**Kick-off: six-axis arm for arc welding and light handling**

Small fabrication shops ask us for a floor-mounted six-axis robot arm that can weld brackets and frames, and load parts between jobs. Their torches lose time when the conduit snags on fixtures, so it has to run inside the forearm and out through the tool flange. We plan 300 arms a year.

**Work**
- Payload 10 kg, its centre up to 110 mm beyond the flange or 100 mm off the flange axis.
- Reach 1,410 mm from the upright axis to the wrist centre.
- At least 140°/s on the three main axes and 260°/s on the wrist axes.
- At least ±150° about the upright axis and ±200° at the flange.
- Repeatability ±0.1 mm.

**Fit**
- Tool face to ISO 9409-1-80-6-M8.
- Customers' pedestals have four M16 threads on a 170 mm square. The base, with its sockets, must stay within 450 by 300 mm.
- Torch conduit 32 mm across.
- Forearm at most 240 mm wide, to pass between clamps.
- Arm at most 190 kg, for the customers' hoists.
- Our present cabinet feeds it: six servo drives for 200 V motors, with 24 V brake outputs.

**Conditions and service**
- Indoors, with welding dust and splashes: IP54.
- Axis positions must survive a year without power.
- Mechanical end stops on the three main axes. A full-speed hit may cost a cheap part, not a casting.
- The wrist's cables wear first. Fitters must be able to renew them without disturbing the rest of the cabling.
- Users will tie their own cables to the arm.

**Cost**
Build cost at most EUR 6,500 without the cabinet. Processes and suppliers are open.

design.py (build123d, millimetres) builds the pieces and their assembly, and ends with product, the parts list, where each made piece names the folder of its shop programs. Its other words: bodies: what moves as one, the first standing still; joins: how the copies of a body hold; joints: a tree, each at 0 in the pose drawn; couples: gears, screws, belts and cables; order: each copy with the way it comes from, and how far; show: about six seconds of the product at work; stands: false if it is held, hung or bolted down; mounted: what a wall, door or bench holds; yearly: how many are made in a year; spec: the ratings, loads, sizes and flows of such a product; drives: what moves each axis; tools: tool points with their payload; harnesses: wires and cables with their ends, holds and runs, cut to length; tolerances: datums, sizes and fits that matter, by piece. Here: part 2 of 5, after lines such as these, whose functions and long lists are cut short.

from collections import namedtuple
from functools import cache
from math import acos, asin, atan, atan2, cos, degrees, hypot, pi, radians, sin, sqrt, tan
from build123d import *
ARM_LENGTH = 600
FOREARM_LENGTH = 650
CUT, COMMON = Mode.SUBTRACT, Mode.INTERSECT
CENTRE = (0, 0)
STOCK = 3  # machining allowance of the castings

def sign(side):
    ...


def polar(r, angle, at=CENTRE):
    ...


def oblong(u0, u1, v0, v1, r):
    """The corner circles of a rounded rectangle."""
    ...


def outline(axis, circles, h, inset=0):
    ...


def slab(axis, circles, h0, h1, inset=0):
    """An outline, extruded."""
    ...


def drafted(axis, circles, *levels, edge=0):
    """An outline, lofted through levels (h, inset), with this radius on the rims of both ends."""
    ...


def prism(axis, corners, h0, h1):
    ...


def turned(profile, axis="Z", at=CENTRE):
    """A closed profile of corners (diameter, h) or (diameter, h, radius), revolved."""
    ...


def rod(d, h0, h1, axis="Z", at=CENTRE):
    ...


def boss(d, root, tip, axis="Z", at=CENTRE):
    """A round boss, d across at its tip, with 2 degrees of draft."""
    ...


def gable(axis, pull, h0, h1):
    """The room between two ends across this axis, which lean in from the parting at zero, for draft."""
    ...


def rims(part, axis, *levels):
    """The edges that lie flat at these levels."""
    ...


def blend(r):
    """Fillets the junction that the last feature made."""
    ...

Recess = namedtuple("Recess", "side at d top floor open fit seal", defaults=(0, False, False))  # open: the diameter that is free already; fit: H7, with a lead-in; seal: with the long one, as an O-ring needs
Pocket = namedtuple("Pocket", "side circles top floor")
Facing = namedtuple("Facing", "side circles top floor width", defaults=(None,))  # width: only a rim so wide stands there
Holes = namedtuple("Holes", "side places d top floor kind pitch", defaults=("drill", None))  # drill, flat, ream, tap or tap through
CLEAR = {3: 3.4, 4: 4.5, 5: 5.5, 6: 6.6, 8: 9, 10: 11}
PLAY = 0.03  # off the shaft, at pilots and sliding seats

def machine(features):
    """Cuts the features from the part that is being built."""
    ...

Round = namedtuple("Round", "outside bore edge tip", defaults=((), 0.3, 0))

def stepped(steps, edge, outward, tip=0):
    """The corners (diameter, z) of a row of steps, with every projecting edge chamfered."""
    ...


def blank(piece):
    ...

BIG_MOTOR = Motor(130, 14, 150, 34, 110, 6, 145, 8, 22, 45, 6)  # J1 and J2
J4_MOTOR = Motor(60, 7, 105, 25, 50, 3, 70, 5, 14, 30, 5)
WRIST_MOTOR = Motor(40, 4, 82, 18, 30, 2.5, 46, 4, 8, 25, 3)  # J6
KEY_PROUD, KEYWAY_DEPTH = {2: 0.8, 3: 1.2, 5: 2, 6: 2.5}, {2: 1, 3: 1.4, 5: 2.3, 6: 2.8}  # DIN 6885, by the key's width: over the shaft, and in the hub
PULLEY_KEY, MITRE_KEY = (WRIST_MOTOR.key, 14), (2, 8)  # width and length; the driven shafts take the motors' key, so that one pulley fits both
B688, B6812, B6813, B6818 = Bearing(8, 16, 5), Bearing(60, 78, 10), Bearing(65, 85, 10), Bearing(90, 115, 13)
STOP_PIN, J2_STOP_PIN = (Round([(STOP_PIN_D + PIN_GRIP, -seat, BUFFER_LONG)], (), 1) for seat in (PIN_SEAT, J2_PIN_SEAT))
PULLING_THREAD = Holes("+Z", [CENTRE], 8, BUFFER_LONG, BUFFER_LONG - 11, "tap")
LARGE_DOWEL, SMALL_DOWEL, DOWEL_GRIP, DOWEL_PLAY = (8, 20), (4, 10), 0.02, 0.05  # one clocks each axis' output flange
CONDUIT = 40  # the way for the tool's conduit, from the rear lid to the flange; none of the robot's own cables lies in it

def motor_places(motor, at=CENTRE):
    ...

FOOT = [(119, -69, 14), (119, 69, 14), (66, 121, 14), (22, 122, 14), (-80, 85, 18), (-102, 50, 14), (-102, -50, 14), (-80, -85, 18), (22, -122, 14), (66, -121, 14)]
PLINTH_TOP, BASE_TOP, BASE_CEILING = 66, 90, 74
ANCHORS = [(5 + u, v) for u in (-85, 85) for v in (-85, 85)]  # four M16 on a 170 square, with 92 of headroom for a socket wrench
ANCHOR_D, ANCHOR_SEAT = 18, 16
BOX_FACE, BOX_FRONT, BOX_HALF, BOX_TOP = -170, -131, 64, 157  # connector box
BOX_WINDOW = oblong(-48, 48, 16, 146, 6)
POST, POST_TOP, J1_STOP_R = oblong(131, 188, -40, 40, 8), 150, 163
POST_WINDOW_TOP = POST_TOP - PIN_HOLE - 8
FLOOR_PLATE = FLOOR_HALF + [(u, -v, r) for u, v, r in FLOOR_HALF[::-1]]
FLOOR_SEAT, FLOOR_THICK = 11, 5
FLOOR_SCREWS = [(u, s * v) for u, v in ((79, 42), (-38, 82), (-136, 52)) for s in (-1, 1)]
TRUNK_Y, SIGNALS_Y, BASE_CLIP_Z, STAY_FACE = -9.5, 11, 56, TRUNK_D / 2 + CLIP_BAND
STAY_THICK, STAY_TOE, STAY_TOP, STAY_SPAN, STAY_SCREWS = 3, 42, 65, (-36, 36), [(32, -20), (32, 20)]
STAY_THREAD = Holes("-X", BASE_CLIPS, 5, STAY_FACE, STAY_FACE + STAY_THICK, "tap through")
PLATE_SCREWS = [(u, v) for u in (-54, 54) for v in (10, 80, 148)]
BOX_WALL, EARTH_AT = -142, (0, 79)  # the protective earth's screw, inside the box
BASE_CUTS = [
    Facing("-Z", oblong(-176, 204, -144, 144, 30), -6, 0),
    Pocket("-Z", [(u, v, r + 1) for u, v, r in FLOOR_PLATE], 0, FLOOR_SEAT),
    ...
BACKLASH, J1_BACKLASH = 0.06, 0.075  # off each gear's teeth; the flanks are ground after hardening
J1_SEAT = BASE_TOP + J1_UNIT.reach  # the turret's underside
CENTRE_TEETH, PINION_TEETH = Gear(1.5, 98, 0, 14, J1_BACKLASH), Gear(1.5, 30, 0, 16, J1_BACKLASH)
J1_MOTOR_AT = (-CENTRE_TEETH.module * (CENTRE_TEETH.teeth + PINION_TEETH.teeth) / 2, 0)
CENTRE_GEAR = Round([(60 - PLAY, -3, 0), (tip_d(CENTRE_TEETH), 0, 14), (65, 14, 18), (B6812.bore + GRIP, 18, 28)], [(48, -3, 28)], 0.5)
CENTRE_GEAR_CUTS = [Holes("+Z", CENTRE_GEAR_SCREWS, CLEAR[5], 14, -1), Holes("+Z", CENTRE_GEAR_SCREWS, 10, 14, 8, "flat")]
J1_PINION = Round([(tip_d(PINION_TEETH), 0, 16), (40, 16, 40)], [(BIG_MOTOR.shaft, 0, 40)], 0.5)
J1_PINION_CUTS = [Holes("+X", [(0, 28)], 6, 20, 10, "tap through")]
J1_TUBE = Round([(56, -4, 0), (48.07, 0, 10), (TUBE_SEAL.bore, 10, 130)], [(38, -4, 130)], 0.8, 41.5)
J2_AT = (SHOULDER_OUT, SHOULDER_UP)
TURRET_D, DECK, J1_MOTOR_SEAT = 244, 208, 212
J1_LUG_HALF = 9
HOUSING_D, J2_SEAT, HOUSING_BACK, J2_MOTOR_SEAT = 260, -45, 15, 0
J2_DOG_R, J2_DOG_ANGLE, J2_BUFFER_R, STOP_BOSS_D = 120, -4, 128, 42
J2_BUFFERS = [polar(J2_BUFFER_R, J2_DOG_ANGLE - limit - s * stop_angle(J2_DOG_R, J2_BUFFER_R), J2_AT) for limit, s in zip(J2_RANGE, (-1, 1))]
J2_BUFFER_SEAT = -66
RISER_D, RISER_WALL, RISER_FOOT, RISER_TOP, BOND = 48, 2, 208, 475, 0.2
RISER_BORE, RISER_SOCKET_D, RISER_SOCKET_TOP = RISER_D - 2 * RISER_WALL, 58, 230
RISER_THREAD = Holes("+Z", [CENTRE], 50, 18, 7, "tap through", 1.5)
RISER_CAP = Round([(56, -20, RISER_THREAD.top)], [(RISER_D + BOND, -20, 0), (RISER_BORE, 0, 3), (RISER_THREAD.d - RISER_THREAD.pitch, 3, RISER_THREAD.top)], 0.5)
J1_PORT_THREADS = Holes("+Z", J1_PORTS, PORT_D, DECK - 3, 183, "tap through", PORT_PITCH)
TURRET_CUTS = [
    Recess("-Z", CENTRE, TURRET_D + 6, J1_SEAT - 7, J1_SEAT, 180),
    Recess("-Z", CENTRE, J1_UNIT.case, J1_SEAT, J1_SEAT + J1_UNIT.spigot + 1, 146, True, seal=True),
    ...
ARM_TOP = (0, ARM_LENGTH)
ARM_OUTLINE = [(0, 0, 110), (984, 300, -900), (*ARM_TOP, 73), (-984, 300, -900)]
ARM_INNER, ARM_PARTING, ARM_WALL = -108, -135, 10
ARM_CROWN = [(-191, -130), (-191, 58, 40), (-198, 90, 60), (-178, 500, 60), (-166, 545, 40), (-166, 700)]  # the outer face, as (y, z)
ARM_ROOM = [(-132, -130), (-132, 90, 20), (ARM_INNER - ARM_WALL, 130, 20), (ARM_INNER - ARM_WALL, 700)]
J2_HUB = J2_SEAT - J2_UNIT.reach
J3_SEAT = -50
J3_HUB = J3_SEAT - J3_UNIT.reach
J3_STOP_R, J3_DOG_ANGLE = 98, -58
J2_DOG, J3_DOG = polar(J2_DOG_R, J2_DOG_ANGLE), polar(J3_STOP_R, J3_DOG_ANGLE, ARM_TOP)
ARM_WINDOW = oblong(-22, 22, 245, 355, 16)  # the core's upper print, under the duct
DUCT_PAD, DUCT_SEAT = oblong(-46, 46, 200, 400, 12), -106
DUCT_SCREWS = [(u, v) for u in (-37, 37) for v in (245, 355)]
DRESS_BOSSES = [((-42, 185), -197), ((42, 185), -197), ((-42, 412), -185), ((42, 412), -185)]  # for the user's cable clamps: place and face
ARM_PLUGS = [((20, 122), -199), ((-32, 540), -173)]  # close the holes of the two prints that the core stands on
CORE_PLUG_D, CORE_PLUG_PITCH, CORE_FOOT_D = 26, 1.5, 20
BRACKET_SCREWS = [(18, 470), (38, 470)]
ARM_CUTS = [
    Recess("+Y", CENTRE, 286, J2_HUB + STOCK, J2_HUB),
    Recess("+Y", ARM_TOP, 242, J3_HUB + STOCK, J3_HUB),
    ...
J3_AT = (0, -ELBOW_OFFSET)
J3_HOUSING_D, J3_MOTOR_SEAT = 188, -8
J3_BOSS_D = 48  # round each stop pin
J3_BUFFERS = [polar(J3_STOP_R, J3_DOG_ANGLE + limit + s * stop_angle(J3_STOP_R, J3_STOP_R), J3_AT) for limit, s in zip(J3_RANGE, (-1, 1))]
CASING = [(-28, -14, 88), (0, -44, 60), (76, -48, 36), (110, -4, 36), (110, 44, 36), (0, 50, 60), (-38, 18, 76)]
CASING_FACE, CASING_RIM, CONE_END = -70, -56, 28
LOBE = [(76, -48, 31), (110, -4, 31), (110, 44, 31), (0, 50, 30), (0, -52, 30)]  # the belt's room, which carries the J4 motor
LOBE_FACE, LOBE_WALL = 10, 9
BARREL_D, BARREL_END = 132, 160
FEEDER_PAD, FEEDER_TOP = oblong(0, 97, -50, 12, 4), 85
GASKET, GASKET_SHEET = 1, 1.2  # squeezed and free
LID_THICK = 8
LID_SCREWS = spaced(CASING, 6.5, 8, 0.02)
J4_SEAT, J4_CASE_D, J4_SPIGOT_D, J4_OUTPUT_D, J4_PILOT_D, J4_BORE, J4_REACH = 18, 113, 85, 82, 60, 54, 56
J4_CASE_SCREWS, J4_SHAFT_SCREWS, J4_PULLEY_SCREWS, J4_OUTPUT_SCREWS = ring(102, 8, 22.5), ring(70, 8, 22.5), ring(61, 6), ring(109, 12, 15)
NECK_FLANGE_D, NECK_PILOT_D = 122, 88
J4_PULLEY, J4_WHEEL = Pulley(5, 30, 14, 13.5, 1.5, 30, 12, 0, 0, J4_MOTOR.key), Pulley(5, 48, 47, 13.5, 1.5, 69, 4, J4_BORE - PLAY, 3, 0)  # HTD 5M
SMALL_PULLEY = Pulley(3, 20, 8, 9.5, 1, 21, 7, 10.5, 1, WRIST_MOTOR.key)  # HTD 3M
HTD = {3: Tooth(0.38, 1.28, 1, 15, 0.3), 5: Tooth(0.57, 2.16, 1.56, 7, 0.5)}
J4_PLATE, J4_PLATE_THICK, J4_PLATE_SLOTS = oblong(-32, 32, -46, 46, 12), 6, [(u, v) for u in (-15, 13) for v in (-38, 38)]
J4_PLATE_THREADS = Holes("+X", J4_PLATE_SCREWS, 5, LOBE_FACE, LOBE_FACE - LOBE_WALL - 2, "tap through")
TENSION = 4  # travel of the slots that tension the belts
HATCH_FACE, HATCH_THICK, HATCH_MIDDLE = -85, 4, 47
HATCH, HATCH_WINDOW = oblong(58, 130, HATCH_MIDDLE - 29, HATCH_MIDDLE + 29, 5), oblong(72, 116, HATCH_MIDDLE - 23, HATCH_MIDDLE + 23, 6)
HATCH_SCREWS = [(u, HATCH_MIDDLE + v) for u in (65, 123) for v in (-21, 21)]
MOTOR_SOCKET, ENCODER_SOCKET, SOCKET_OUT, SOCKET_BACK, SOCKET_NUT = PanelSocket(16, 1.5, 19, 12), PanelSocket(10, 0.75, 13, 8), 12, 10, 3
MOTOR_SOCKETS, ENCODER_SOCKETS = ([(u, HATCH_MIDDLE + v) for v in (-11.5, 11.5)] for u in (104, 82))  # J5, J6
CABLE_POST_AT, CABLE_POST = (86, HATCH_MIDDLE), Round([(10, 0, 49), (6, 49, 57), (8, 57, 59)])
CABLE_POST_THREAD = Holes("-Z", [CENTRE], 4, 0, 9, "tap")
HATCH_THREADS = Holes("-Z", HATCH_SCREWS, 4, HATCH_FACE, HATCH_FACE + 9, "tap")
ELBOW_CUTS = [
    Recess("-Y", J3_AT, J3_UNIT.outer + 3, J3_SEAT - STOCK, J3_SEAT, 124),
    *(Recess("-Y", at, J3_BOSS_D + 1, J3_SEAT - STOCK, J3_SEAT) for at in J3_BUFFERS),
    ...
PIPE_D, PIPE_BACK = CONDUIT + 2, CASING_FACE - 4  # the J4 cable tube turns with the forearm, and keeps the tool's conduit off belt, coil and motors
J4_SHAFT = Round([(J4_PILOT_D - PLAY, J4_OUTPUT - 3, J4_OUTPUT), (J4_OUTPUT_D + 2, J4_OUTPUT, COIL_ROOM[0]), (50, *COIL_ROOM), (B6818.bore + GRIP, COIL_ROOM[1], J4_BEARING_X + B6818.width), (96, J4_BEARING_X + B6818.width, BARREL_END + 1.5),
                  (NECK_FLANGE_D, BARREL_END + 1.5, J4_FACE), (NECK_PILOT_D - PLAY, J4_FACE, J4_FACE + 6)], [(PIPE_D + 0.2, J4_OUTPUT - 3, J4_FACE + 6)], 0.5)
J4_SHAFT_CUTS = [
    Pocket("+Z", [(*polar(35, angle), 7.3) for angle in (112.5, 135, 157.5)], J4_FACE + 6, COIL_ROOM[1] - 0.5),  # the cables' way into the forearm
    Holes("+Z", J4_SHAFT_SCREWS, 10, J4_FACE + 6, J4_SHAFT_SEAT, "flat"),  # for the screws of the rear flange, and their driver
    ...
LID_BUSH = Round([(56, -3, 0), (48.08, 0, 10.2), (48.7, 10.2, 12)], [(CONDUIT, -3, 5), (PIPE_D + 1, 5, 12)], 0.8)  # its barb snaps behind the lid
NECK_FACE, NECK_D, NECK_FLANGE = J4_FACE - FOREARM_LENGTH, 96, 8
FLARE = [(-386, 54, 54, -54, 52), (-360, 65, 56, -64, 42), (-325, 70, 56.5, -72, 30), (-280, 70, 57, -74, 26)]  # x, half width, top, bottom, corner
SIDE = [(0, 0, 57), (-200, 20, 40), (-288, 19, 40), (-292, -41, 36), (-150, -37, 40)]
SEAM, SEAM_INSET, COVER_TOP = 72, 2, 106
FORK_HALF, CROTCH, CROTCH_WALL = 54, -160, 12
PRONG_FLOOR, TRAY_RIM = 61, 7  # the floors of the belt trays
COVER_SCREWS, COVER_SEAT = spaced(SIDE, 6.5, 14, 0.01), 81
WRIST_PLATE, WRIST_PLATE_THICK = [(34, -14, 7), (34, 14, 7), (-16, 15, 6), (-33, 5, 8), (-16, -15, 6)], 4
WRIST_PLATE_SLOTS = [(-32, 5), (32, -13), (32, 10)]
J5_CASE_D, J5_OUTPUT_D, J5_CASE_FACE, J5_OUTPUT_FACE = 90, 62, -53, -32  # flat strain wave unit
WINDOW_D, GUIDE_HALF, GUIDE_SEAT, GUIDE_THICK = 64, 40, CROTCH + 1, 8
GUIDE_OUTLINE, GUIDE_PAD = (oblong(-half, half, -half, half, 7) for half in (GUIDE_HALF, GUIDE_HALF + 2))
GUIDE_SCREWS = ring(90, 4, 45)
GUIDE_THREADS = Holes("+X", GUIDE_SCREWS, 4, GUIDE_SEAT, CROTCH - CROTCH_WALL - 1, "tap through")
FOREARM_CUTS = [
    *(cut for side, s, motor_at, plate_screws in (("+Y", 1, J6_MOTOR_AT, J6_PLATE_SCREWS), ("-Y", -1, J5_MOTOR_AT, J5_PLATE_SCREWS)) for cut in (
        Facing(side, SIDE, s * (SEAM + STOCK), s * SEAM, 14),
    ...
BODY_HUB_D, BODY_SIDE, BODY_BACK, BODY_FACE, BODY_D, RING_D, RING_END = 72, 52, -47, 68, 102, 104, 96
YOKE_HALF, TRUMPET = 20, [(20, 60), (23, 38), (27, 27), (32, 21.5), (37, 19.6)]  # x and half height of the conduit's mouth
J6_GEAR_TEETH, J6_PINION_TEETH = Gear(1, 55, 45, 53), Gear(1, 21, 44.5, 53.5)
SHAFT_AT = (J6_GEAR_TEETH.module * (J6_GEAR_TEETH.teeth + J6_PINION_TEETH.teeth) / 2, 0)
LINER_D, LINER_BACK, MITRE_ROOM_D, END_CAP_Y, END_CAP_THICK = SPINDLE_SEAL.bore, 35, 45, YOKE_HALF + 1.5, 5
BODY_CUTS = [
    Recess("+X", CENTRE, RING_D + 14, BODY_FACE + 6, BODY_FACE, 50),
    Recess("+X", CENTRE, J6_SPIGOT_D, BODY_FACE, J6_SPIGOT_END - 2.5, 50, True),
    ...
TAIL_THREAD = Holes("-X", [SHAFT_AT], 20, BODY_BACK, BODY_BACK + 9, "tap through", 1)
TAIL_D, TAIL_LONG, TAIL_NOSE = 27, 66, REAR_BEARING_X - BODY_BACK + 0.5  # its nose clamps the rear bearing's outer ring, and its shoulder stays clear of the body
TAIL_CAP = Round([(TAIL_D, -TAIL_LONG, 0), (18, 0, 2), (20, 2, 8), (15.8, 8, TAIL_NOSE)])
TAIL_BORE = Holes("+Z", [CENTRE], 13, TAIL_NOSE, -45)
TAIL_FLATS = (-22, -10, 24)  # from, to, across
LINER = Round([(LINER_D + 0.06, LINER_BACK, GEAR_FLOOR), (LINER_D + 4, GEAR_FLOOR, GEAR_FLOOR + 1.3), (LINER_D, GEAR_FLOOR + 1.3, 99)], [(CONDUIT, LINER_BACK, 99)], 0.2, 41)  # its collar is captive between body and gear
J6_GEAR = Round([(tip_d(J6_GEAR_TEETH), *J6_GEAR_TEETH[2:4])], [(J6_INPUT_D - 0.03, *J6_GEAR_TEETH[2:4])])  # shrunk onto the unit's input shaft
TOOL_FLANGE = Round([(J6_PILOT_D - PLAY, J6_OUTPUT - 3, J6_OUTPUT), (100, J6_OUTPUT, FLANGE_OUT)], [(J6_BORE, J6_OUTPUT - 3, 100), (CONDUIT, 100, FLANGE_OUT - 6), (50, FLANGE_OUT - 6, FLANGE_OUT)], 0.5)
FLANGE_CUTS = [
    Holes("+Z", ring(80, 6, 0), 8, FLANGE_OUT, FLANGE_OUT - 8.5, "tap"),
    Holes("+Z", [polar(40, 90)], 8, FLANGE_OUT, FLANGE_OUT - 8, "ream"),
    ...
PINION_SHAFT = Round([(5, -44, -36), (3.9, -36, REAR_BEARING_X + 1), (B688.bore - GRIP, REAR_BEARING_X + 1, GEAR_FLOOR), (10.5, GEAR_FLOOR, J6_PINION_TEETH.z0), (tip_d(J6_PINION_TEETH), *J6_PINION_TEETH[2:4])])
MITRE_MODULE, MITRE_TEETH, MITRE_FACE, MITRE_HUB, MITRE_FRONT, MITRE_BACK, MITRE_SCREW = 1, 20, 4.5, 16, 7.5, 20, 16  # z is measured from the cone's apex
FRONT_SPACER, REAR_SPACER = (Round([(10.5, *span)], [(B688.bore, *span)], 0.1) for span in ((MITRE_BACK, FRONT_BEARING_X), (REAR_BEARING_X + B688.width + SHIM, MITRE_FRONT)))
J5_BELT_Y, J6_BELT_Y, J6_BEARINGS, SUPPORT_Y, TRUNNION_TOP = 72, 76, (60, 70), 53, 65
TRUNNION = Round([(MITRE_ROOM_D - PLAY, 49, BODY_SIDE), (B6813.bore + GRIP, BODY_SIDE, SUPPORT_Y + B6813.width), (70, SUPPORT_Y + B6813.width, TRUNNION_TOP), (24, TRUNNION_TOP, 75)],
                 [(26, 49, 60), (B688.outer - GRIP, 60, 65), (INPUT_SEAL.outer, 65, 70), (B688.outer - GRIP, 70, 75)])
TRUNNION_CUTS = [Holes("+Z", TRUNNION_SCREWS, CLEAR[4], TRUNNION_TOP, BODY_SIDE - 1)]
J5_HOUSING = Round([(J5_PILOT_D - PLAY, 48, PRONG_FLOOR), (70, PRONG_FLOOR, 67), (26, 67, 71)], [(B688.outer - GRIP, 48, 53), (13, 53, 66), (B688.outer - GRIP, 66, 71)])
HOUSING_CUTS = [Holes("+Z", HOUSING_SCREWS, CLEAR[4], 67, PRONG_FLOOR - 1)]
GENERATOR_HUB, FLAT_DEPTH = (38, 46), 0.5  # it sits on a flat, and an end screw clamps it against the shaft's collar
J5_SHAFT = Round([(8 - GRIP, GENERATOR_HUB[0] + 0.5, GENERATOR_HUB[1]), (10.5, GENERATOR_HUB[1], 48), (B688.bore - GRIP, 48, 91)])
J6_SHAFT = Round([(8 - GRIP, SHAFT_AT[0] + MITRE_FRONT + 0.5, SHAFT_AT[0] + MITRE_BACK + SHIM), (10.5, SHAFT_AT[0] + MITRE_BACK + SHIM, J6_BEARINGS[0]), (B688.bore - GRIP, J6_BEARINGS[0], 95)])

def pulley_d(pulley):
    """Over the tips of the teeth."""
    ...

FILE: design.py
def pulley_blank(pulley):
    rim = pulley.width + pulley.flange
    steps = [(pulley.nose, -pulley.nose_long, 0)] * bool(pulley.nose) + [(pulley_d(pulley), 0, pulley.width), (round(pulley_d(pulley) + 4), pulley.width, rim), (pulley.hub, rim, rim + pulley.hub_long)]
    return Round(steps, [(pulley.bore, steps[0][1], steps[-1][2])], 0.2)


def groove_centres(pulley):
    """Of the root radius of the groove on +x, and of the tip radius on its +y side."""
    form, rim = HTD[pulley.pitch], pulley_d(pulley) / 2
    root = (rim - form.depth + form.root, 0)
    foot = polar(form.root + form.tip, 90 + form.flare, root)
    along = foot[0] * cos(radians(form.flare)) + foot[1] * sin(radians(form.flare))
    return root, polar(sqrt(along**2 + (rim - form.tip) ** 2 - hypot(*foot) ** 2) - along, form.flare, foot)


def hub_screw(pulley):
    return pulley.width + pulley.flange + pulley.hub_long / 2


def pulley_cuts(pulley):
    return [Holes("+X", [(0, hub_screw(pulley))], 4, pulley.hub / 2, pulley.bore / 2 - 1, "tap through")]


def shaft_flat(d, z0, z1):
    return Pocket("+X", oblong(-8, 8, z0, z1, 2.2), d / 2, d / 2 - FLAT_DEPTH)


def key_outline(wide, length, z=0):
    return [(0, z + s * (length - wide) / 2, wide / 2) for s in (-1, 1)]


def key_floor(key):
    """How far a key's underside lies from the axis of a wrist shaft."""
    return B688.bore / 2 + KEY_PROUD[key[0]] - key[0]


def key_seat(key, z):
    return Pocket("+X", key_outline(*key, z), B688.bore / 2, key_floor(key))


# Keys carry the torque of the pulleys and mitre gears; a set screw on each key holds the hub endwise.
PULLEY_KEY_Z, MITRE_KEY_Z = 10, 15  # the key's middle, in its hub
J4_WHEEL_CUTS = [Holes("+Z", J4_PULLEY_SCREWS, CLEAR[3], pulley_blank(J4_WHEEL).bore[0][2], -1)]
J5_SHAFT_CUTS = [shaft_flat(8, 35, GENERATOR_HUB[1] - 0.5), key_seat(PULLEY_KEY, J5_BELT_Y + PULLEY_KEY_Z), Holes("-Z", [CENTRE], 4, J5_SHAFT.outside[0][1], GENERATOR_HUB[1], "tap")]
PINION_SHAFT_CUTS = [key_seat(MITRE_KEY, MITRE_KEY_Z)]
J6_SHAFT_CUTS = [key_seat(MITRE_KEY, SHAFT_AT[0] + MITRE_KEY_Z), key_seat(PULLEY_KEY, J6_BELT_Y + PULLEY_KEY_Z)]

# ---------------------------------------------------------------- connector plate, as (y, z)
PLATE_THICK, DOOR_THICK, SHEET = 4, 3, 2
POWER_AT, POWER_CUTOUT = (0, 38), (86, 36)  # size 16B bulkhead housing
POWER_SCREWS = [(u, POWER_AT[1] + v) for u in (-51.5, 51.5) for v in (-16, 16)]
BOARD_AT, BOARD_SIZE, BOARD_THICK, BOARD_GAP = (0, 102), (92, 40), 1.6, 6
BOARD_HOLES = [(u, v) for u in (-41, 41) for v in (-4, 15)]
ENCODER_PLUGS = [15 * (k - 2.5) for k in range(6)]
DSUB_RISE, DSUB_CUTOUT = 8, (41, 11.5)
DSUB_AT = (BOARD_AT[0], BOARD_AT[1] + DSUB_RISE)
JACK_SCREWS = [(u, DSUB_AT[1]) for u in (-23.5, 23.5)]  # IEC 60807-3, 25 ways
PLATE_OUTLINE = oblong(4 - BOX_HALF, BOX_HALF - 4, 3, BOX_TOP - 1, 5)
DOOR_AT, DOOR_SIZE, DOOR_CUTOUT = (0, 135), (96, 26), (76, 19)
DOOR_SCREWS, HOLDER_SCREWS = [(u, DOOR_AT[1]) for u in (-43, 43)], [(u, DOOR_AT[1]) for u in (-33, 33)]
DUCT_HALF, DUCT_HIGH, DUCT_FOOT, DUCT_SPAN = 28, 30, 44, (226, 374)
BRACKET_SPAN, BRACKET_HIGH, BRACKET_WIDE = (10, 50), 30, 18  # an eye for the user's cables


# ================================================================ castings
# Each has a body (its outside, with the machining stock on it) and a room (what the core keeps hollow).
@cache
def base_body():
    with BuildPart() as body:
        add(drafted("Z", FOOT, (-STOCK, 0), (PLINTH_TOP, 2)))
        fillet(rims(body, "Z", PLINTH_TOP), 6)
        add(turned([(0, 60), (220, 60), (186, BASE_TOP + STOCK), (0, BASE_TOP + STOCK)]))
        blend(6)
        add(drafted("Z", oblong(-160, -60, 2 - BOX_HALF, BOX_HALF - 2, 8), (-STOCK, 0), (84, 2)))
        blend(6)
        add(drafted("Z", oblong(BOX_FACE - 6, BOX_FRONT, -BOX_HALF, BOX_HALF, 6), (-STOCK, 0), (BOX_TOP, 3)))
        blend(6)
        # the stop post, with a toe and two ribs
        add(drafted("Z", POST, (-STOCK, 0), (POST_TOP + STOCK, 4)))
        blend(6)
        add(drafted("Z", oblong(150, 197, -35, 35, 8), (-STOCK, 0), (22, 1)))
        blend(3)
        for y in (-23, 23):
            add(Solid.make_loft([outline("Z", oblong(174, 194, y - 7, y + 7, 3), 20), outline("Z", oblong(175, 183, y - 4, y + 4, 3), 138)], ruled=True))
        # wells for the anchor bolts
        for x, y in ANCHORS:
            add(drafted("Z", [(x, y, 17), (1.8 * x, 1.8 * y, 24)], (ANCHOR_SEAT + STOCK, 0), (100, -2.5)), mode=CUT)
    return body.part


@cache
def base_room():
    with BuildPart() as room:
        add(boss(156, -30, BASE_CEILING - STOCK))
        add(drafted("Z", [(40, -102, 16), (40, 102, 16), (-6, 96, 16), (-6, -96, 16)], (-30, 0), (54, 2), edge=6))
        add(drafted("Z", oblong(-147, -40, -47, 47, 8), (-30, 0), (BASE_CEILING - STOCK - 1, 2), edge=5))
        add(slab("X", BOX_WINDOW, -200, BOX_WALL))
        add(boss(40, 60, 115))
    return room.part


def post_window():
    return slab("Y", oblong(146, 171, 24, POST_WINDOW_TOP, 8), -70, 70)


def make_base():
    with BuildPart() as base:
        add(base_body())
        add([base_room(), post_window()], mode=CUT)
        machine(BASE_CUTS)
    return base.part


@cache
def turret_body():
    near, far = J2_SEAT - STOCK, HOUSING_BACK + STOCK
    with BuildPart() as body:
        # the drum over J1; its deck falls to both sides, for draft
        add(turned([(0, 100), (TURRET_D, 100), (TURRET_D, DECK + 2, 22), (0, DECK + 2)]))
        add(prism("X", [(-130, J1_SEAT - STOCK), (0, J1_SEAT - 6), (130, J1_SEAT - STOCK), (130, DECK - 3), (0, DECK), (-130, DECK - 3)], -130, 130), mode=COMMON)
        # the neck and the shoulder housing
        add(drafted("Y", [(90, 182, 22), (168, 250, 40), (70, 280, 34), (4, 234, -24), (30, 190, 16)], (-40, 1.2), (0, 0), (10, 0.4), edge=6))
        add(turned([(0, near), (HOUSING_D - 3, near, 5), (HOUSING_D, 0), (HOUSING_D - 1, far, 5), (0, far)], "Y", J2_AT))
        for at in J2_BUFFERS:
            add(turned([(0, J2_BUFFER_SEAT - STOCK), (STOP_BOSS_D - 3, J2_BUFFER_SEAT - STOCK), (STOP_BOSS_D, 0), (STOP_BOSS_D - 1, 10, 4), (0, 10)], "Y", at))
            blend(8)
        # a pad on the housing's rim, for J2's zero label
        add(drafted("Y", [(*polar(r, angle, J2_AT), 3) for r, angle in ((120, -31), (134, -28), (134, -16), (120, -13))], (-30, 1), (0, 0), (10, 0.4)))
        add(turned([(0, near - 20), (186, near - 20), (183, -28, 3), (104, -28), (102, 0), (102.2, STOCK), (167, STOCK, 3), (169, far + 1), (0, far + 1)], "Y", J2_AT), mode=CUT)
        # the riser's socket, the J1 motor's pad, the pinion's room under it, and the stop lug
        add(rod(RISER_SOCKET_D, DECK - 8, RISER_SOCKET_TOP + 1) & gable("Z", "Y", J1_SEAT, RISER_SOCKET_TOP))
        add(drafted("Y", oblong(J1_MOTOR_AT[0] - 64, J1_MOTOR_AT[0] + 64, 188, J1_MOTOR_SEAT + 4.5, 5), (-63, 1.5), (0, 0), (63, 1.5)))
        add(turned([(0, 150), (68, 154, 8), (68, 200), (0, 200)], "Z", J1_MOTOR_AT))
        add(drafted("Y", oblong(-J1_STOP_R - 10, -110, 162, 196, 5), (-J1_LUG_HALF, 0.3), (0, 0), (J1_LUG_HALF, 0.3)))
    return body.part


def turret_room():
    return turned([(0, 90), (184, 94), (184, 156, 3), (150, 156), (150, 181, 3), (40, 181), (40, RISER_SOCKET_TOP + 25), (0, RISER_SOCKET_TOP + 26)])


def make_turret():
    with BuildPart() as turret:
        add(turret_body())
        add(turret_room(), mode=CUT)
        machine([*TURRET_CUTS, J1_PORT_THREADS])
    return turret.part


@cache
def arm_body():
    with BuildPart() as body:
        add(drafted("Y", ARM_OUTLINE, (ARM_INNER, 1), (ARM_PARTING, 0), (-164, 1.5), (-202, 25)))
        fillet(rims(body, "Y", ARM_INNER), 6)
        add(prism("X", [(-80, -130), *ARM_CROWN, (-80, 700)], -150, 150), mode=COMMON)
        blend(4)
        add(boss(190, ARM_INNER - 2, J2_HUB + STOCK, "Y"))
        blend(3)
        add(turned([(0, J3_HUB + STOCK), (152, J3_HUB + STOCK), (155, ARM_PARTING), (140, -160), (0, -160)], "Y", ARM_TOP))
        blend(12)
        # ribs on both hubs: the lower one carries the J2 dog, the upper one takes J3's zero label
        add(drafted("Y", oblong(66, 141, -33, 17, 15), (J2_HUB + STOCK, 1), (ARM_PARTING, 0), (-166, 1.2), (-186, 13)))
        add(drafted("Y", oblong(55, 82, ARM_LENGTH + 2, ARM_LENGTH + 22, 4), (-128, 0.3), (ARM_PARTING, 0), (-163, 1)))
        add(drafted("Y", [(*J3_DOG, 23), (*polar(50, J3_DOG_ANGLE, ARM_TOP), 27)], (ARM_INNER - 6, 0), (J3_HUB + STOCK, 0.8)))
        blend(4)
        add(drafted("Y", DUCT_PAD, (ARM_INNER - 2, 0), (DUCT_SEAT + STOCK, 1)))
        blend(2)
        add(drafted("Y", oblong(8, 48, 460, 480, 6), (ARM_INNER - 2, 0), (DUCT_SEAT + STOCK, 1)))
        blend(2)
        add([boss(16, face + 8, face - STOCK, "Y", at) for at, face in DRESS_BOSSES])
        blend(2)
        add([boss(36, face + 10, face - STOCK, "Y", at) for at, face in ARM_PLUGS])
        blend(2)
        add(turned([(0, -186), (22, -186), (19, -199, 2.5), (0, -199)], "Y", (-50, 72)))  # a jig boss, over the lower hub
    return body.part


@cache
def arm_room():
    with BuildPart() as room:
        add(drafted("Y", ARM_OUTLINE, (ARM_INNER, ARM_WALL + 1), (ARM_PARTING, ARM_WALL), (-162, ARM_WALL + 1.5), (-198, ARM_WALL + 24)))
        add(prism("X", [*((y + ARM_WALL, *rest) for y, *rest in ARM_CROWN), *ARM_ROOM[::-1]], -150, 150), mode=COMMON)
        add(drafted("Y", ARM_WINDOW, (-125, -0.5), (-70, 1.5)))
        add(slab("Y", [(*J3_DOG, 21), (J3_DOG[0] + 40, J3_DOG[1], 30)], -200, -100), mode=CUT)  # a pillar for the J3 dog
        add([boss(CORE_FOOT_D, face + 24, face - 8, "Y", at) for at, face in ARM_PLUGS])
    return room.part


def make_lower_arm():
    with BuildPart() as arm:
        add(arm_body())
        add(arm_room(), mode=CUT)
        machine(ARM_CUTS)
    return arm.part


def casing_cone(inset, end):
    """From the casing's rim to a nearly round end inside the barrel."""
    small = [(u / 20, v / 20, r / 20 + 60) for u, v, r in CASING]
    return Solid.make_loft([outline("X", CASING, CASING_RIM, inset), outline("X", small, end, inset)], ruled=True)


@cache
def elbow_body():
    near = J3_SEAT - STOCK
    with BuildPart() as body:
        add(slab("X", CASING, -90, -40) & gable("X", "Y", CASING_FACE - 6, CASING_RIM + 3.5))
        add(casing_cone(4, CONE_END))
        blend(6)
        add(slab("X", LOBE, CASING_RIM - 2, 30) & gable("X", "Y", -80, LOBE_FACE + 5))
        add(rod(BARREL_D, -20, 190, "X") & gable("X", "Y", -30, BARREL_END + 5))
        blend(12)
        # the wire feeder's pad, a lug for J4's zero label, and a rib on the casing's rim
        add(drafted("Y", oblong(0, 97, 30, FEEDER_TOP + 4, 4), (-50, 1.2), (0, 0), (12, 0.3), edge=2.5))
        blend(2)
        add(drafted("Y", oblong(102, 124, 36, 52, 3), (-60, 1), (-20, 0)))
        blend(3)
        add(drafted("Y", oblong(-64, -42, 58, 92, 9), (40, 0), (128, 2), edge=4))
        add(drafted("Y", oblong(56, 132, HATCH_FACE - 4, -18, 5), (4, 0), (HATCH_MIDDLE + 30, 1.5), edge=2.5))  # the wrist harness' box
        # the J3 housing, and the web that carries the barrel
        add(drafted("Y", [(70, -150, 22), (108, -112, 16), (122, -50, 14), (-22, -50, 14), (-22, -110, 14)], (-46, 1.2), (0, 0), (9, 0.3), edge=6))
        add(drafted("Y", oblong(92, 128, -88, -52, 6), (-72, 1), (-25, 0), edge=3))
        blend(4)
        add(turned([(0, near), (J3_HOUSING_D - 3, near), (J3_HOUSING_D, 0), (J3_HOUSING_D - 1, HOUSING_BACK, 4), (0, HOUSING_BACK)], "Y", J3_AT))
        for at in J3_BUFFERS:
            add(turned([(0, near), (J3_BOSS_D, near), (J3_BOSS_D + 3, 0), (J3_BOSS_D + 2.2, HOUSING_BACK - 2, 3), (0, HOUSING_BACK - 2)], "Y", at))
        add(turned([(0, near - 1), (131, near - 1), (129, -30, 3), (64, -30), (62, -5), (62, 0), (105, 0, 3), (107, HOUSING_BACK + 1), (0, HOUSING_BACK + 1)], "Y", J3_AT), mode=CUT)
    return body.part


@cache
def elbow_room():
    with BuildPart() as room:
        add(slab("X", CASING, -105, CASING_RIM, 13))
        add(casing_cone(13, CONE_END))
        add(slab("X", LOBE, CASING_RIM - 2, 20, 8.5))
        add(rod(400, LOBE_FACE - LOBE_WALL, 40, "X"), mode=CUT)
        add(turned([(0, -10), (78, -10), (78, J4_SEAT + STOCK), (118, J4_SEAT + STOCK, 1.4), (118, 140, 4), (108, 145), (108, 205), (0, 205)], "X"))
        add(slab("Z", HATCH_WINDOW, HATCH_FACE - 14, 0) & prism("X", [(0, -110), (80, -110), (80, -45), (50, -17), (0, -17)], 0, BARREL_END))
    return room.part


def make_elbow_housing():
    with BuildPart() as housing:
        add(elbow_body())
        add(elbow_room(), mode=CUT)
        add(rod(J4_CASE_D + 2, J4_SEAT, J4_SEAT + 5, "X"), mode=CUT)
        machine([*ELBOW_CUTS, HATCH_THREADS, J4_PLATE_THREADS])
    return housing.part


LID_CUTS = [
    Facing("+X", CASING, 6, 0),
    Recess("-X", CENTRE, 72, -LID_THICK - 4, -LID_THICK - 2),
    Recess("-X", CENTRE, 48, -LID_THICK - 2, 0.5, 0, True),
    Holes("-X", LID_SCREWS, 9, -LID_THICK, 1 - LID_THICK, "flat"),
    Holes("-X", LID_SCREWS, CLEAR[4], 1 - LID_THICK, 0),
]


@cache
def lid_body():
    with BuildPart() as body:
        add(drafted("X", CASING, (2, 0), (-LID_THICK, 0.4)))
        fillet(rims(body, "X", -LID_THICK), 1.5)
        add(boss(64, 1 - LID_THICK, -LID_THICK - 4, "X"))
        blend(3)
    return body.part


def make_rear_lid():
    with BuildPart() as lid:
        add(lid_body())
        machine(LID_CUTS)
    return lid.part


def belt_tray(s):
    """The hollow in one side of the forearm, less the bosses of the cover's screws."""
    with BuildPart() as tray:
        add(drafted("Y", SIDE, (s * (PRONG_FLOOR + 2), TRAY_RIM + 0.4), (s * (SEAM + 8), TRAY_RIM - 0.2), edge=2.5))
        add([boss(10, s * 50, s * (SEAM + 9), "Y", at) for at in COVER_SCREWS], mode=CUT)
    return tray.part


def flare(wall):
    """From the neck to the motor room; the top falls and the bottom rises to both sides, for draft."""

    def crowned(half, top, bottom, r):
        sides = [(s * (half - r), abs(s) * (half - r) / 36) for s in (-1, 0, 1)]
        return [(u, bottom + r + fall, r) for u, fall in sides] + [(u, top - r - fall, r) for u, fall in sides[::-1]]

    return Solid.make_loft([outline("X", crowned(*section), x + wall, wall) for x, *section in FLARE])


@cache
def forearm_body():
    with BuildPart() as body:
        add(drafted("Y", SIDE, (-SEAM - STOCK, SEAM_INSET), (0, 0), (SEAM + STOCK, SEAM_INSET)))
        add(flare(0))
        blend(4)
        back, front = NECK_FACE - 10, NECK_FACE + NECK_FLANGE + STOCK
        neck = [(0, back), (NECK_FLANGE_D, back), (NECK_FLANGE_D, front - 1), (NECK_D, front + 0.5, 3), (NECK_D, -392), (106, -385), (0, -385)]
        add(turned(neck, "X") & gable("X", "Y", NECK_FACE - 4, -370))
        add([belt_tray(1), belt_tray(-1)], mode=CUT)
    return body.part


@cache
def forearm_room():
    with BuildPart() as room:
        add(flare(7))
        add(slab("X", oblong(-60, 60, -68, 50.5, 10), -305, CROTCH - CROTCH_WALL))
        add(slab("Y", oblong(-500, 0, -100, 100, 5), -FORK_HALF, FORK_HALF), mode=COMMON)
        add(rod(82, NECK_FACE - 30, -360, "X"))
        # the gap of the fork, with pads for the J5 reducer and the conduit guide
        add(slab("Z", oblong(CROTCH, 90, -FORK_HALF, FORK_HALF, 6), -105, 90))
        add([rod(J5_CASE_D + 2, -60, J5_CASE_FACE + 2, "Y"), slab("X", GUIDE_PAD, CROTCH - 1, GUIDE_SEAT + 2)], mode=CUT)
        add(rod(WINDOW_D, CROTCH - 20, CROTCH + 10, "X"))
    return room.part


def make_forearm():
    with BuildPart() as forearm:
        add(forearm_body())
        add(forearm_room(), mode=CUT)
        add(rod(J5_CASE_D + 4, J5_CASE_FACE, 0, "Y"), mode=CUT)
        add(turned([(d, NECK_FACE + NECK_FLANGE + h) for d, h in ((NECK_D + 3, 0), (140, 0), (140, 6), (NECK_D + 3, 6))], "X"), mode=CUT)
        machine([*FOREARM_CUTS, Facing("+X", GUIDE_PAD, GUIDE_SEAT + STOCK, GUIDE_SEAT), GUIDE_THREADS])
    return forearm.part


def cover_cuts(s):
    outer, inner = ("+Y", "-Y")[::s]
    seat = SEAM + GASKET
    return [Facing(inner, SIDE, s * (seat - 2), s * seat, 14), Holes(outer, COVER_SCREWS, 8, s * 100, s * COVER_SEAT, "flat"), Holes(outer, COVER_SCREWS, CLEAR[4], s * COVER_SEAT, s * seat)]


@cache
def cover_body(s):
    """s = -1 is the J5 cover, and s = 1 its mirror image, the J6 cover."""
    rim = SEAM + GASKET - 2
    with BuildPart() as body:
        add(drafted("Y", SIDE, (rim, SEAM_INSET - 0.2), (78, SEAM_INSET), (93, 7), (COVER_TOP, 19)))
        fillet(rims(body, "Y", 93), 20)
        fillet(rims(body, "Y", COVER_TOP), 8)
        # a long flute, and a sunken panel at the wrist
        add(drafted("Y", oblong(-300, -140, -7, -1, 2.5), (COVER_TOP - 1, 1), (COVER_TOP + 1, -1)), mode=CUT)
        add(drafted("Y", oblong(-38, 30, -4, 24, 4), (COVER_TOP - 1.5, 1.5), (COVER_TOP + 1, -1)), mode=CUT)
        if s < 0:
            mirror(about=Plane.XZ, mode=Mode.REPLACE)
    return body.part


def cover_room(s):
    with BuildPart() as room:
        add(drafted("Y", SIDE, (s * (SEAM - 2), 12.7), (s * 92, 13.5), (s * (COVER_TOP - 5), 22)))
        fillet(rims(room, "Y", s * 92, s * (COVER_TOP - 5)), 5)
    return room.part


def side_cover(s):
    with BuildPart() as cover:
        add(cover_body(s))
        add(cover_room(s), mode=CUT)
        machine(cover_cuts(s))
    return cover.part


def make_j5_cover():
    return side_cover(-1)


def make_j6_cover():
    return side_cover(1)


@cache
def wrist_casting():
    with BuildPart() as body:
        add(turned([(0, -10), (56, -10), (56, 8, 20), (BODY_D, 56, 10), (BODY_D, 100), (0, 100)], "X"))
        add(rod(BODY_HUB_D, -70, 70, "Y") & gable("Y", "Z", J5_OUTPUT_FACE - 5.5, BODY_SIDE + 3.5))
        add(rod(32, -65, 100, "X", SHAFT_AT))
        add(gable("X", "Z", BODY_BACK - 3.5, BODY_FACE + 4), mode=COMMON)
    return body.part


def wrist_room():
    with BuildPart() as room:
        add(slab("Y", oblong(-80, TRUMPET[0][0] + 1, -70, 70, 2), -YOKE_HALF, YOKE_HALF))
        add(Solid.make_loft([outline("X", [(0, s * (high - YOKE_HALF + 0.5), YOKE_HALF - 0.5) for s in (-1, 1)], x) for x, high in TRUMPET]))
        add(turned([(0, 30), (38, 30), (38, 47), (54, 47, 3), (54, 110), (0, 110)], "X"))
        add(rod(38, 0, 85, "Y"))
    return room.part


def make_wrist_body():
    with BuildPart() as body:
        add(wrist_casting())
        add(wrist_room(), mode=CUT)
        machine([*BODY_CUTS, TAIL_THREAD])
    return body.part


# ================================================================ turned and milled pieces
def turned_piece(piece, cuts=()):
    with BuildPart() as part:
        add(blank(piece))
        machine(cuts)
    return part.part


def tooth_gaps(gear):
    """The spaces between involute teeth of 20 degrees, with a tooth on +x."""
    pitch_r = gear.module * gear.teeth / 2
    base_r, root_r, out_r = pitch_r * cos(radians(20)), pitch_r - 1.25 * gear.module, pitch_r + 1.1 * gear.module
    involute = lambda r: tan(acos(base_r / r)) - acos(base_r / r)
    half = lambda r: degrees((pi * gear.module / 2 + gear.backlash) / (2 * pitch_r) + involute(r) - involute(pitch_r))
    foot_r = max(base_r, root_r)
    left, right = ([Vector(*polar(r, s * half(r)), gear.z0) for r in (foot_r, pitch_r, out_r)] for s in (1, -1))
    root = [Vector(*polar(root_r, s * half(foot_r)), gear.z0) for s in (1, -1)] * (root_r < base_r)
    floor = Wire.make_polygon([left[0], *root, right[0]], close=False).edges()
    gap = Wire([Edge.make_three_point_arc(*left), *floor, Edge.make_three_point_arc(*right), Edge.make_three_point_arc(left[2], (out_r, 0, gear.z0), right[2])])
    one = Solid.extrude(Face(gap), (0, 0, gear.z1 - gear.z0))
    return [Rot(0, 0, 360 * (k + 0.5) / gear.teeth) * one for k in range(gear.teeth)]


def spur_gear(piece, gear, cuts):
    with BuildPart() as part:
        add(blank(piece))
        machine(cuts)
        add(tooth_gaps(gear), mode=CUT)
    return part.part


def key_bar(wide, reach, z0, z1):
    """A key or keyway on +x, out to reach from the axis."""
    return Solid.make_box(reach, wide, z1 - z0, Plane((0, -wide / 2, z0)))


def make_j1_centre_gear():
    return spur_gear(CENTRE_GEAR, CENTRE_TEETH, CENTRE_GEAR_CUTS)


def make_j1_pinion():
    with BuildPart() as pinion:
        add(spur_gear(J1_PINION, PINION_TEETH, J1_PINION_CUTS))
        add(key_bar(BIG_MOTOR.key, BIG_MOTOR.shaft / 2 + KEYWAY_DEPTH[BIG_MOTOR.key], -1, 41), mode=CUT)
    return pinion.part


def make_j1_cable_tube():
    return turned_piece(J1_TUBE)


def tube(d, wall, z0, z1):
    with BuildPart() as part:
        with BuildSketch(Plane.XY.offset(z0)):
            Circle(d / 2)
            Circle(d / 2 - wall, mode=CUT)
        extrude(amount=z1 - z0)
    return part.part


def make_cable_riser():
    return tube(RISER_D, RISER_WALL, RISER_FOOT, RISER_TOP)


def make_riser_cap():
    return turned_piece(RISER_CAP, [RISER_THREAD])


def make_stop_pin():
    return turned_piece(STOP_PIN, [PULLING_THREAD])


def make_j2_stop_pin():
    return turned_piece(J2_STOP_PIN, [PULLING_THREAD])


def make_j4_output_shaft():
    return turned_piece(J4_SHAFT, J4_SHAFT_CUTS)

def make_cable_post():
    return turned_piece(CABLE_POST, [CABLE_POST_THREAD])


def make_j4_cable_tube():
    return tube(PIPE_D, (PIPE_D - CONDUIT) / 2, PIPE_BACK, PIPE_FRONT)


def timing_pulley(pulley, cuts):
    """Each groove has a round root, flared flanks and rounded tips."""
    form, (root, tip) = HTD[pulley.pitch], groove_centres(pulley)
    crest, flank, outside = degrees(atan2(tip[1], tip[0])), form.flare - 90, pulley_d(pulley) / 2 + 1
    half = [polar(form.root, 90 + form.flare, root), *(polar(form.tip, angle, tip) for angle in (flank, (flank + crest) / 2, crest - 8)), (outside, tip[1])]
    with BuildPart() as part:
        add(blank(pulley_blank(pulley)))
        with BuildSketch(mode=Mode.PRIVATE) as groove:
            with BuildLine():
                left, right = ([(x, s * y) for x, y in half] for s in (1, -1))
                ThreePointArc(left[0], (root[0] - form.root, 0), right[0])
                for side in (left, right):
                    Line(*side[:2])
                    ThreePointArc(*side[1:4])
                Polyline(*left[3:], *right[:2:-1])
            make_face()
        with BuildSketch():
            with PolarLocations(0, pulley.teeth):
                add(groove.sketch)
        extrude(amount=pulley.width, mode=CUT)
        if pulley.key:
            add(key_bar(pulley.key, pulley.bore / 2 + KEYWAY_DEPTH[pulley.key], *pulley_blank(pulley).bore[0][1:]), mode=CUT)
        machine(cuts)
    return part.part


def make_j4_motor_pulley():
    return timing_pulley(J4_PULLEY, pulley_cuts(J4_PULLEY))


def make_j4_wheel():
    return timing_pulley(J4_WHEEL, J4_WHEEL_CUTS)


def make_lid_bush():
    return turned_piece(LID_BUSH)


def make_small_pulley():
    return timing_pulley(SMALL_PULLEY, pulley_cuts(SMALL_PULLEY))


def make_j5_input_housing():
    return turned_piece(J5_HOUSING, HOUSING_CUTS)


def make_j5_input_shaft():
    return turned_piece(J5_SHAFT, J5_SHAFT_CUTS)


def make_wrist_trunnion():
    return turned_piece(TRUNNION, TRUNNION_CUTS)


def make_j6_input_shaft():
    return turned_piece(J6_SHAFT, J6_SHAFT_CUTS)


def make_j6_pinion_shaft():
    return spur_gear(PINION_SHAFT, J6_PINION_TEETH, PINION_SHAFT_CUTS)


def make_front_spacer():
    return turned_piece(FRONT_SPACER)


def make_rear_spacer():
    return turned_piece(REAR_SPACER)


def make_j6_input_gear():
    return spur_gear(J6_GEAR, J6_GEAR_TEETH, ())


def make_tool_flange():
    return turned_piece(TOOL_FLANGE, FLANGE_CUTS)


def make_tail_cap():
    return turned_piece(TAIL_CAP, [TAIL_BORE, *TAIL_CUTS])


TAIL_CUTS = [Pocket(side, oblong(-14, 14, *TAIL_FLATS[:2], 4.2), sign(side) * TAIL_D / 2, sign(side) * TAIL_FLATS[2] / 2) for side in ("+X", "-X")]


def make_wrist_liner():
    return turned_piece(LINER)


GUIDE_BACK = GUIDE_SEAT + GASKET
GUIDE_FRONT = GUIDE_BACK + GUIDE_THICK
GUIDE_NOSE_D, GUIDE_NOSE = 52, GUIDE_BACK - 6  # it carries the end of the J4 cable tube
PIPE_FRONT = FOREARM_LENGTH + GUIDE_NOSE + 4
GUIDE_CUTS = [
    Recess("+X", CENTRE, CONDUIT, GUIDE_FRONT, GUIDE_NOSE - 0.5),
    Holes("+X", GUIDE_SCREWS, CLEAR[4], GUIDE_FRONT, GUIDE_BACK - 1),
    Holes("+X", GUIDE_SCREWS, 8, GUIDE_FRONT, GUIDE_FRONT - 4, "flat"),
    Recess("-X", CENTRE, PIPE_D + 1, GUIDE_NOSE, GUIDE_NOSE + 5.5, CONDUIT - 2, True, seal=True),
]


def make_conduit_guide():
    with BuildPart() as guide:
        add([slab("X", GUIDE_OUTLINE, GUIDE_BACK, GUIDE_FRONT), rod(GUIDE_NOSE_D, GUIDE_NOSE, GUIDE_BACK, "X")])
        machine(GUIDE_CUTS)
    return guide.part


# ================================================================ sheet pieces, flat on z = 0
def plate(circles, thick, holes=(), windows=(), slots=()):
    """holes: (d, places); windows: (middle, (width, height)); slots, along x: (d, places)."""
    with BuildPart() as part:
        with BuildSketch():
            add(Face(outline("Z", circles, 0)))
            for d, places in holes:
                with Locations(*places):
                    Circle(d / 2, mode=CUT)
            for middle, size in windows:
                with Locations(middle):
                    RectangleRounded(*size, 2, mode=CUT)
            for d, places in slots:
                with Locations(*places):
                    SlotCenterToCenter(TENSION, d, mode=CUT)
        extrude(amount=thick)
    return part.part


J4_PLATE_TAPS = [(5, motor_places(J4_MOTOR))]
WRIST_PLATE_TAPS = [(4, motor_places(WRIST_MOTOR)[::2])]
FLOOR_TAPS = [(5, STAY_SCREWS)]
CONNECTOR_TAPS = [(4, POWER_SCREWS + DOOR_SCREWS), (3, JACK_SCREWS)]
DOOR_TAPS = [(3, HOLDER_SCREWS)]
STANDOFFS, STANDOFF_D = [(BOARD_AT[0] + u, BOARD_AT[1] + v) for u, v in BOARD_HOLES], 4.2


def centred(at, size, r):
    return oblong(at[0] - size[0] / 2, at[0] + size[0] / 2, at[1] - size[1] / 2, at[1] + size[1] / 2, r)


def make_j4_motor_plate():
    return plate(J4_PLATE, J4_PLATE_THICK, [(J4_MOTOR.pilot + 0.3, [CENTRE]), *J4_PLATE_TAPS], slots=[(CLEAR[5], J4_PLATE_SLOTS)])


def make_wrist_motor_plate():
    return plate(WRIST_PLATE, WRIST_PLATE_THICK, [(WRIST_MOTOR.pilot + 0.3, [CENTRE]), *WRIST_PLATE_TAPS], slots=[(CLEAR[4], WRIST_PLATE_SLOTS)])


def make_floor_plate():
    return plate(FLOOR_PLATE, FLOOR_THICK, [(CLEAR[5], FLOOR_SCREWS), *FLOOR_TAPS])


def make_connector_plate():
    windows = [(POWER_AT, POWER_CUTOUT), (DSUB_AT, DSUB_CUTOUT), (DOOR_AT, DOOR_CUTOUT)]
    return plate(PLATE_OUTLINE, PLATE_THICK, [(CLEAR[4], PLATE_SCREWS), (STANDOFF_D, STANDOFFS), *CONNECTOR_TAPS], windows)


def make_harness_hatch():
    return plate(HATCH, HATCH_THICK, [(CLEAR[4], [*HATCH_SCREWS, CABLE_POST_AT]), (MOTOR_SOCKET.thread + 0.3, MOTOR_SOCKETS), (ENCODER_SOCKET.thread + 0.3, ENCODER_SOCKETS)])


def make_battery_door():
    return plate(centred(DOOR_AT, DOOR_SIZE, 4), DOOR_THICK, [(CLEAR[4], DOOR_SCREWS), *DOOR_TAPS])


def make_encoder_board():
    return plate(centred(CENTRE, BOARD_SIZE, 1), BOARD_THICK, [(3.2, BOARD_HOLES)])


def gasket(circles, outer, inner, screws, window=None):
    with BuildPart() as part:
        add(slab("Z", circles, 0, GASKET_SHEET, outer))
        add([slab("Z", window or circles, 0, GASKET_SHEET, inner), *(rod(CLEAR[4], 0, GASKET_SHEET, "Z", at) for at in screws)], mode=CUT)
    return part.part


def make_lid_gasket():
    return gasket(CASING, 0.5, 12.5, LID_SCREWS)


def make_cover_gasket():
    return gasket(SIDE, SEAM_INSET, 12, COVER_SCREWS)


def make_hatch_gasket():
    return gasket(HATCH, 0, 0, HATCH_SCREWS, HATCH_WINDOW)


def make_guide_gasket():
    return plate(GUIDE_OUTLINE, GASKET_SHEET, [(CLEAR[4], GUIDE_SCREWS), (WINDOW_D, [CENTRE])])


def make_plate_gasket():
    return plate(PLATE_OUTLINE, GASKET_SHEET, [(CLEAR[4], PLATE_SCREWS)], [((0, 81), (96, 130))])


def make_door_gasket():
    return plate(centred(DOOR_AT, DOOR_SIZE, 4), GASKET_SHEET, [(CLEAR[4], DOOR_SCREWS)], [(DOOR_AT, DOOR_CUTOUT)])


def make_trunk_stay():
    """An angle on the floor plate, for the trunk's clamp."""
    back, deck = STAY_FACE + STAY_THICK, FLOOR_SEAT + STAY_THICK
    with BuildPart() as stay:
        add(prism("Y", [(STAY_FACE, FLOOR_SEAT, 2 * STAY_THICK), (STAY_TOE, FLOOR_SEAT), (STAY_TOE, deck), (back, deck, STAY_THICK), (back, STAY_TOP), (STAY_FACE, STAY_TOP)], *STAY_SPAN))
        machine([STAY_THREAD, Holes("+Z", STAY_SCREWS, CLEAR[5], deck, FLOOR_SEAT, "flat")])
    return stay.part


def make_cable_duct():
    """A top hat along y; its feet lie on z = 0."""
    r, big = SHEET, 2 * SHEET
    outer = [(DUCT_FOOT, 0), (DUCT_FOOT, SHEET), (DUCT_HALF, SHEET, r), (DUCT_HALF, DUCT_HIGH, big)]
    inner = [(DUCT_HALF - SHEET, DUCT_HIGH - SHEET, r), (DUCT_HALF - SHEET, 0, big)]
    other = lambda corners: [(-c[0], *c[1:]) for c in corners[::-1]]
    with BuildPart() as duct:
        add(prism("Y", outer + other(outer) + other(inner) + inner, *DUCT_SPAN))
        with Locations(*DUCT_SCREWS):
            Hole(CLEAR[5] / 2)
    return duct.part


BRACKET_EYE = 9


def make_dress_bracket():
    (x0, x1), middle = BRACKET_SPAN, BRACKET_SCREWS[0][1]
    with BuildPart() as bracket:
        add(prism("Y", [(x0, 0), (x1, 0, 2 * SHEET), (x1, BRACKET_HIGH), (x1 - SHEET, BRACKET_HIGH), (x1 - SHEET, SHEET, SHEET), (x0, SHEET)], middle - BRACKET_WIDE / 2, middle + BRACKET_WIDE / 2))
        with Locations(*BRACKET_SCREWS):
            Hole(CLEAR[5] / 2)
        add(rod(BRACKET_EYE, x0, x1, "X", (middle, BRACKET_HIGH - BRACKET_EYE)), mode=CUT)
    return bracket.part


# ================================================================ bought parts
HEAD = {3: (5.5, 2.5), 4: (7, 3), 5: (8.5, 4), 6: (10, 5), 8: (13, 6), 10: (16, 8)}  # ISO 4762: head and key


def socket_part(profile, key, top, deep):
    with BuildPart() as part:
        add(turned(profile))
        with BuildSketch(Plane.XY.offset(top)):
            RegularPolygon(key / 2, 6, major_radius=False)
        extrude(amount=-deep, mode=CUT)
    return part.part


@cache
def make_cap_screw(d, length):
    (head, key), tip = HEAD[d], min(0.12 * d, 0.6)
    return socket_part([(0, -length), (d - 2 * tip, -length), (d, tip - length), (d, 0), (head, 0), (head, 0.9 * d), (head - 0.18 * d, d), (0, d)], key, d, 0.55 * d)


@cache
def make_set_screw(d, length):
    return socket_part([(0, -length), (0.77 * d, -length), (d, 0.12 * d - length), (d, 0), (0, 0)], d / 2, 0, 0.4 * d)


@cache
def make_screw_plug(d):
    return socket_part([(0, -8), (d - 1, -8), (d, -7.5), (d, 0), (d + 4, 0), (d + 4, 3), (0, 3)], d / 2, 3, 5)


def make_nut(d, across, high):
    with BuildPart() as nut:
        with BuildSketch():
            RegularPolygon(across / 2, 6, major_radius=False)
            Circle(d / 2, mode=CUT)
        extrude(amount=high)
    return nut.part


def make_locknut():
    with BuildPart() as nut:
        add(make_nut(5, 8, 4.7))
        add(turned([(5, 4.7), (7.5, 4.7), (6.4, 6.2), (5, 6.2)]))
    return nut.part


@cache
def make_sleeve(bore, outer, length, edge=0.3):
    """Washers, buffers and standoffs."""
    return turned_piece(Round([(outer, 0, length)], [(bore, 0, length)], edge))


def raceway(bearing, gap=0):
    """The outside of the inner ring, with the groove in which the balls hold both rings together."""
    d, deep, wide = round(0.68 * bearing.bore + 0.32 * bearing.outer, 1) + 2 * gap, (bearing.outer - bearing.bore) / 20, bearing.width
    return [(d, 0), (d, 0.3 * wide + gap), (d - 2 * deep, 0.3 * wide + gap), (d - 2 * deep, 0.7 * wide - gap), (d, 0.7 * wide - gap), (d, wide)]


@cache
def make_inner_ring(bearing):
    with BuildPart() as part:
        add(turned(raceway(bearing) + stepped([(bearing.bore, 0, bearing.width)], 0.3, -1)[::-1]))
    return part.part


@cache
def make_outer_ring(bearing):
    with BuildPart() as part:
        add(turned(stepped([(bearing.outer, 0, bearing.width)], 0.3, 1) + raceway(bearing, PLAY)[::-1]))
    return part.part


def make_lip_seal(seal):
    """At its nominal outside size, without the allowance for the press fit"""
    d, outer, wide = seal
    wall = (outer - d) / 4
    with BuildPart() as part:
        add(turned([(d + 1, wide), (outer - 0.6, wide), (outer, wide - 0.3), (outer, 0.3), (outer - 0.6, 0), (outer - wall, 0), (outer - wall, 0.7 * wide), (d + wall + 1, 0.7 * wide), (d + wall + 0.5, 1), (d + 1, 1), (d - 0.3, 2)]))
    return part.part


def make_end_cap():
    with BuildPart() as cap:
        add(blank(Round([(MITRE_ROOM_D, 0, END_CAP_THICK)])))
        add(rod(MITRE_ROOM_D - 4, 1.5, END_CAP_THICK), mode=CUT)
    return cap.part


@cache
def make_dowel(d, length):
    """A diamond pin: its upper half is relieved along x, toward the flange's pilot, so that it clocks, and takes up 0.1 of their distance either way."""
    with BuildPart() as pin:
        add([rod(d + 1, 0, length / 2), prism("Z", [(0.36 * d, 0), (0, 0.75 * d), (-0.36 * d, 0), (0, -0.75 * d)], length / 2, length)])
        add(blank(Round([(d + DOWEL_GRIP, 0, length / 2), (d - DOWEL_PLAY, length / 2, length)], (), d / 10)), mode=COMMON)
    return pin.part


def make_mitre_gear():
    """A stock gear with ground spiral teeth; they are drawn straight"""
    pitch_r = MITRE_MODULE * MITRE_TEETH / 2
    cone_r = pitch_r * sqrt(2)
    base_r, toe = cone_r * cos(radians(20)), 1 - MITRE_FACE / cone_r
    back_cone = lambda height, share=1: (2 * share * (pitch_r + height / sqrt(2)), share * (pitch_r - height / sqrt(2)))
    involute = lambda r: tan(acos(min(base_r / r, 1))) - acos(min(base_r / r, 1))
    half = lambda height: degrees((pi * MITRE_MODULE / 2 + BACKLASH) / (2 * cone_r) + involute(cone_r + height) - involute(cone_r)) * sqrt(2)
    heights = [MITRE_MODULE * share for share in (-1.25, -0.7, -0.2, 0.3, 0.8, 1.2)]
    heel = [Vector(*polar(back_cone(h)[0] / 2, s * half(h)), back_cone(h)[1]) for s in (1, -1) for h in heights[::s]]
    web = back_cone(-1.8 * MITRE_MODULE)
    with BuildPart() as gear:
        add(turned([(8, MITRE_FRONT), (12, MITRE_FRONT), back_cone(MITRE_MODULE, toe), back_cone(MITRE_MODULE), web, (MITRE_HUB, web[1]), (MITRE_HUB, MITRE_BACK - 0.5), (MITRE_HUB - 1, MITRE_BACK), (8, MITRE_BACK)]))
        gap = Solid.make_loft([Wire.make_polygon([p * share for p in heel]) for share in (toe - 0.06, 1.01)], ruled=True)
        add([Rot(0, 0, 360 * k / MITRE_TEETH) * gap for k in range(MITRE_TEETH)], mode=CUT)
        add([key_bar(MITRE_KEY[0], 4 + KEYWAY_DEPTH[MITRE_KEY[0]], 0, MITRE_BACK), rod(4, 3, MITRE_HUB / 2, "X", (0, MITRE_SCREW))], mode=CUT)
    return gear.part


@cache
def make_key(wide, length):
    with BuildPart() as key:
        add(slab("Z", key_outline(wide, length), 0, wide))
    return key.part
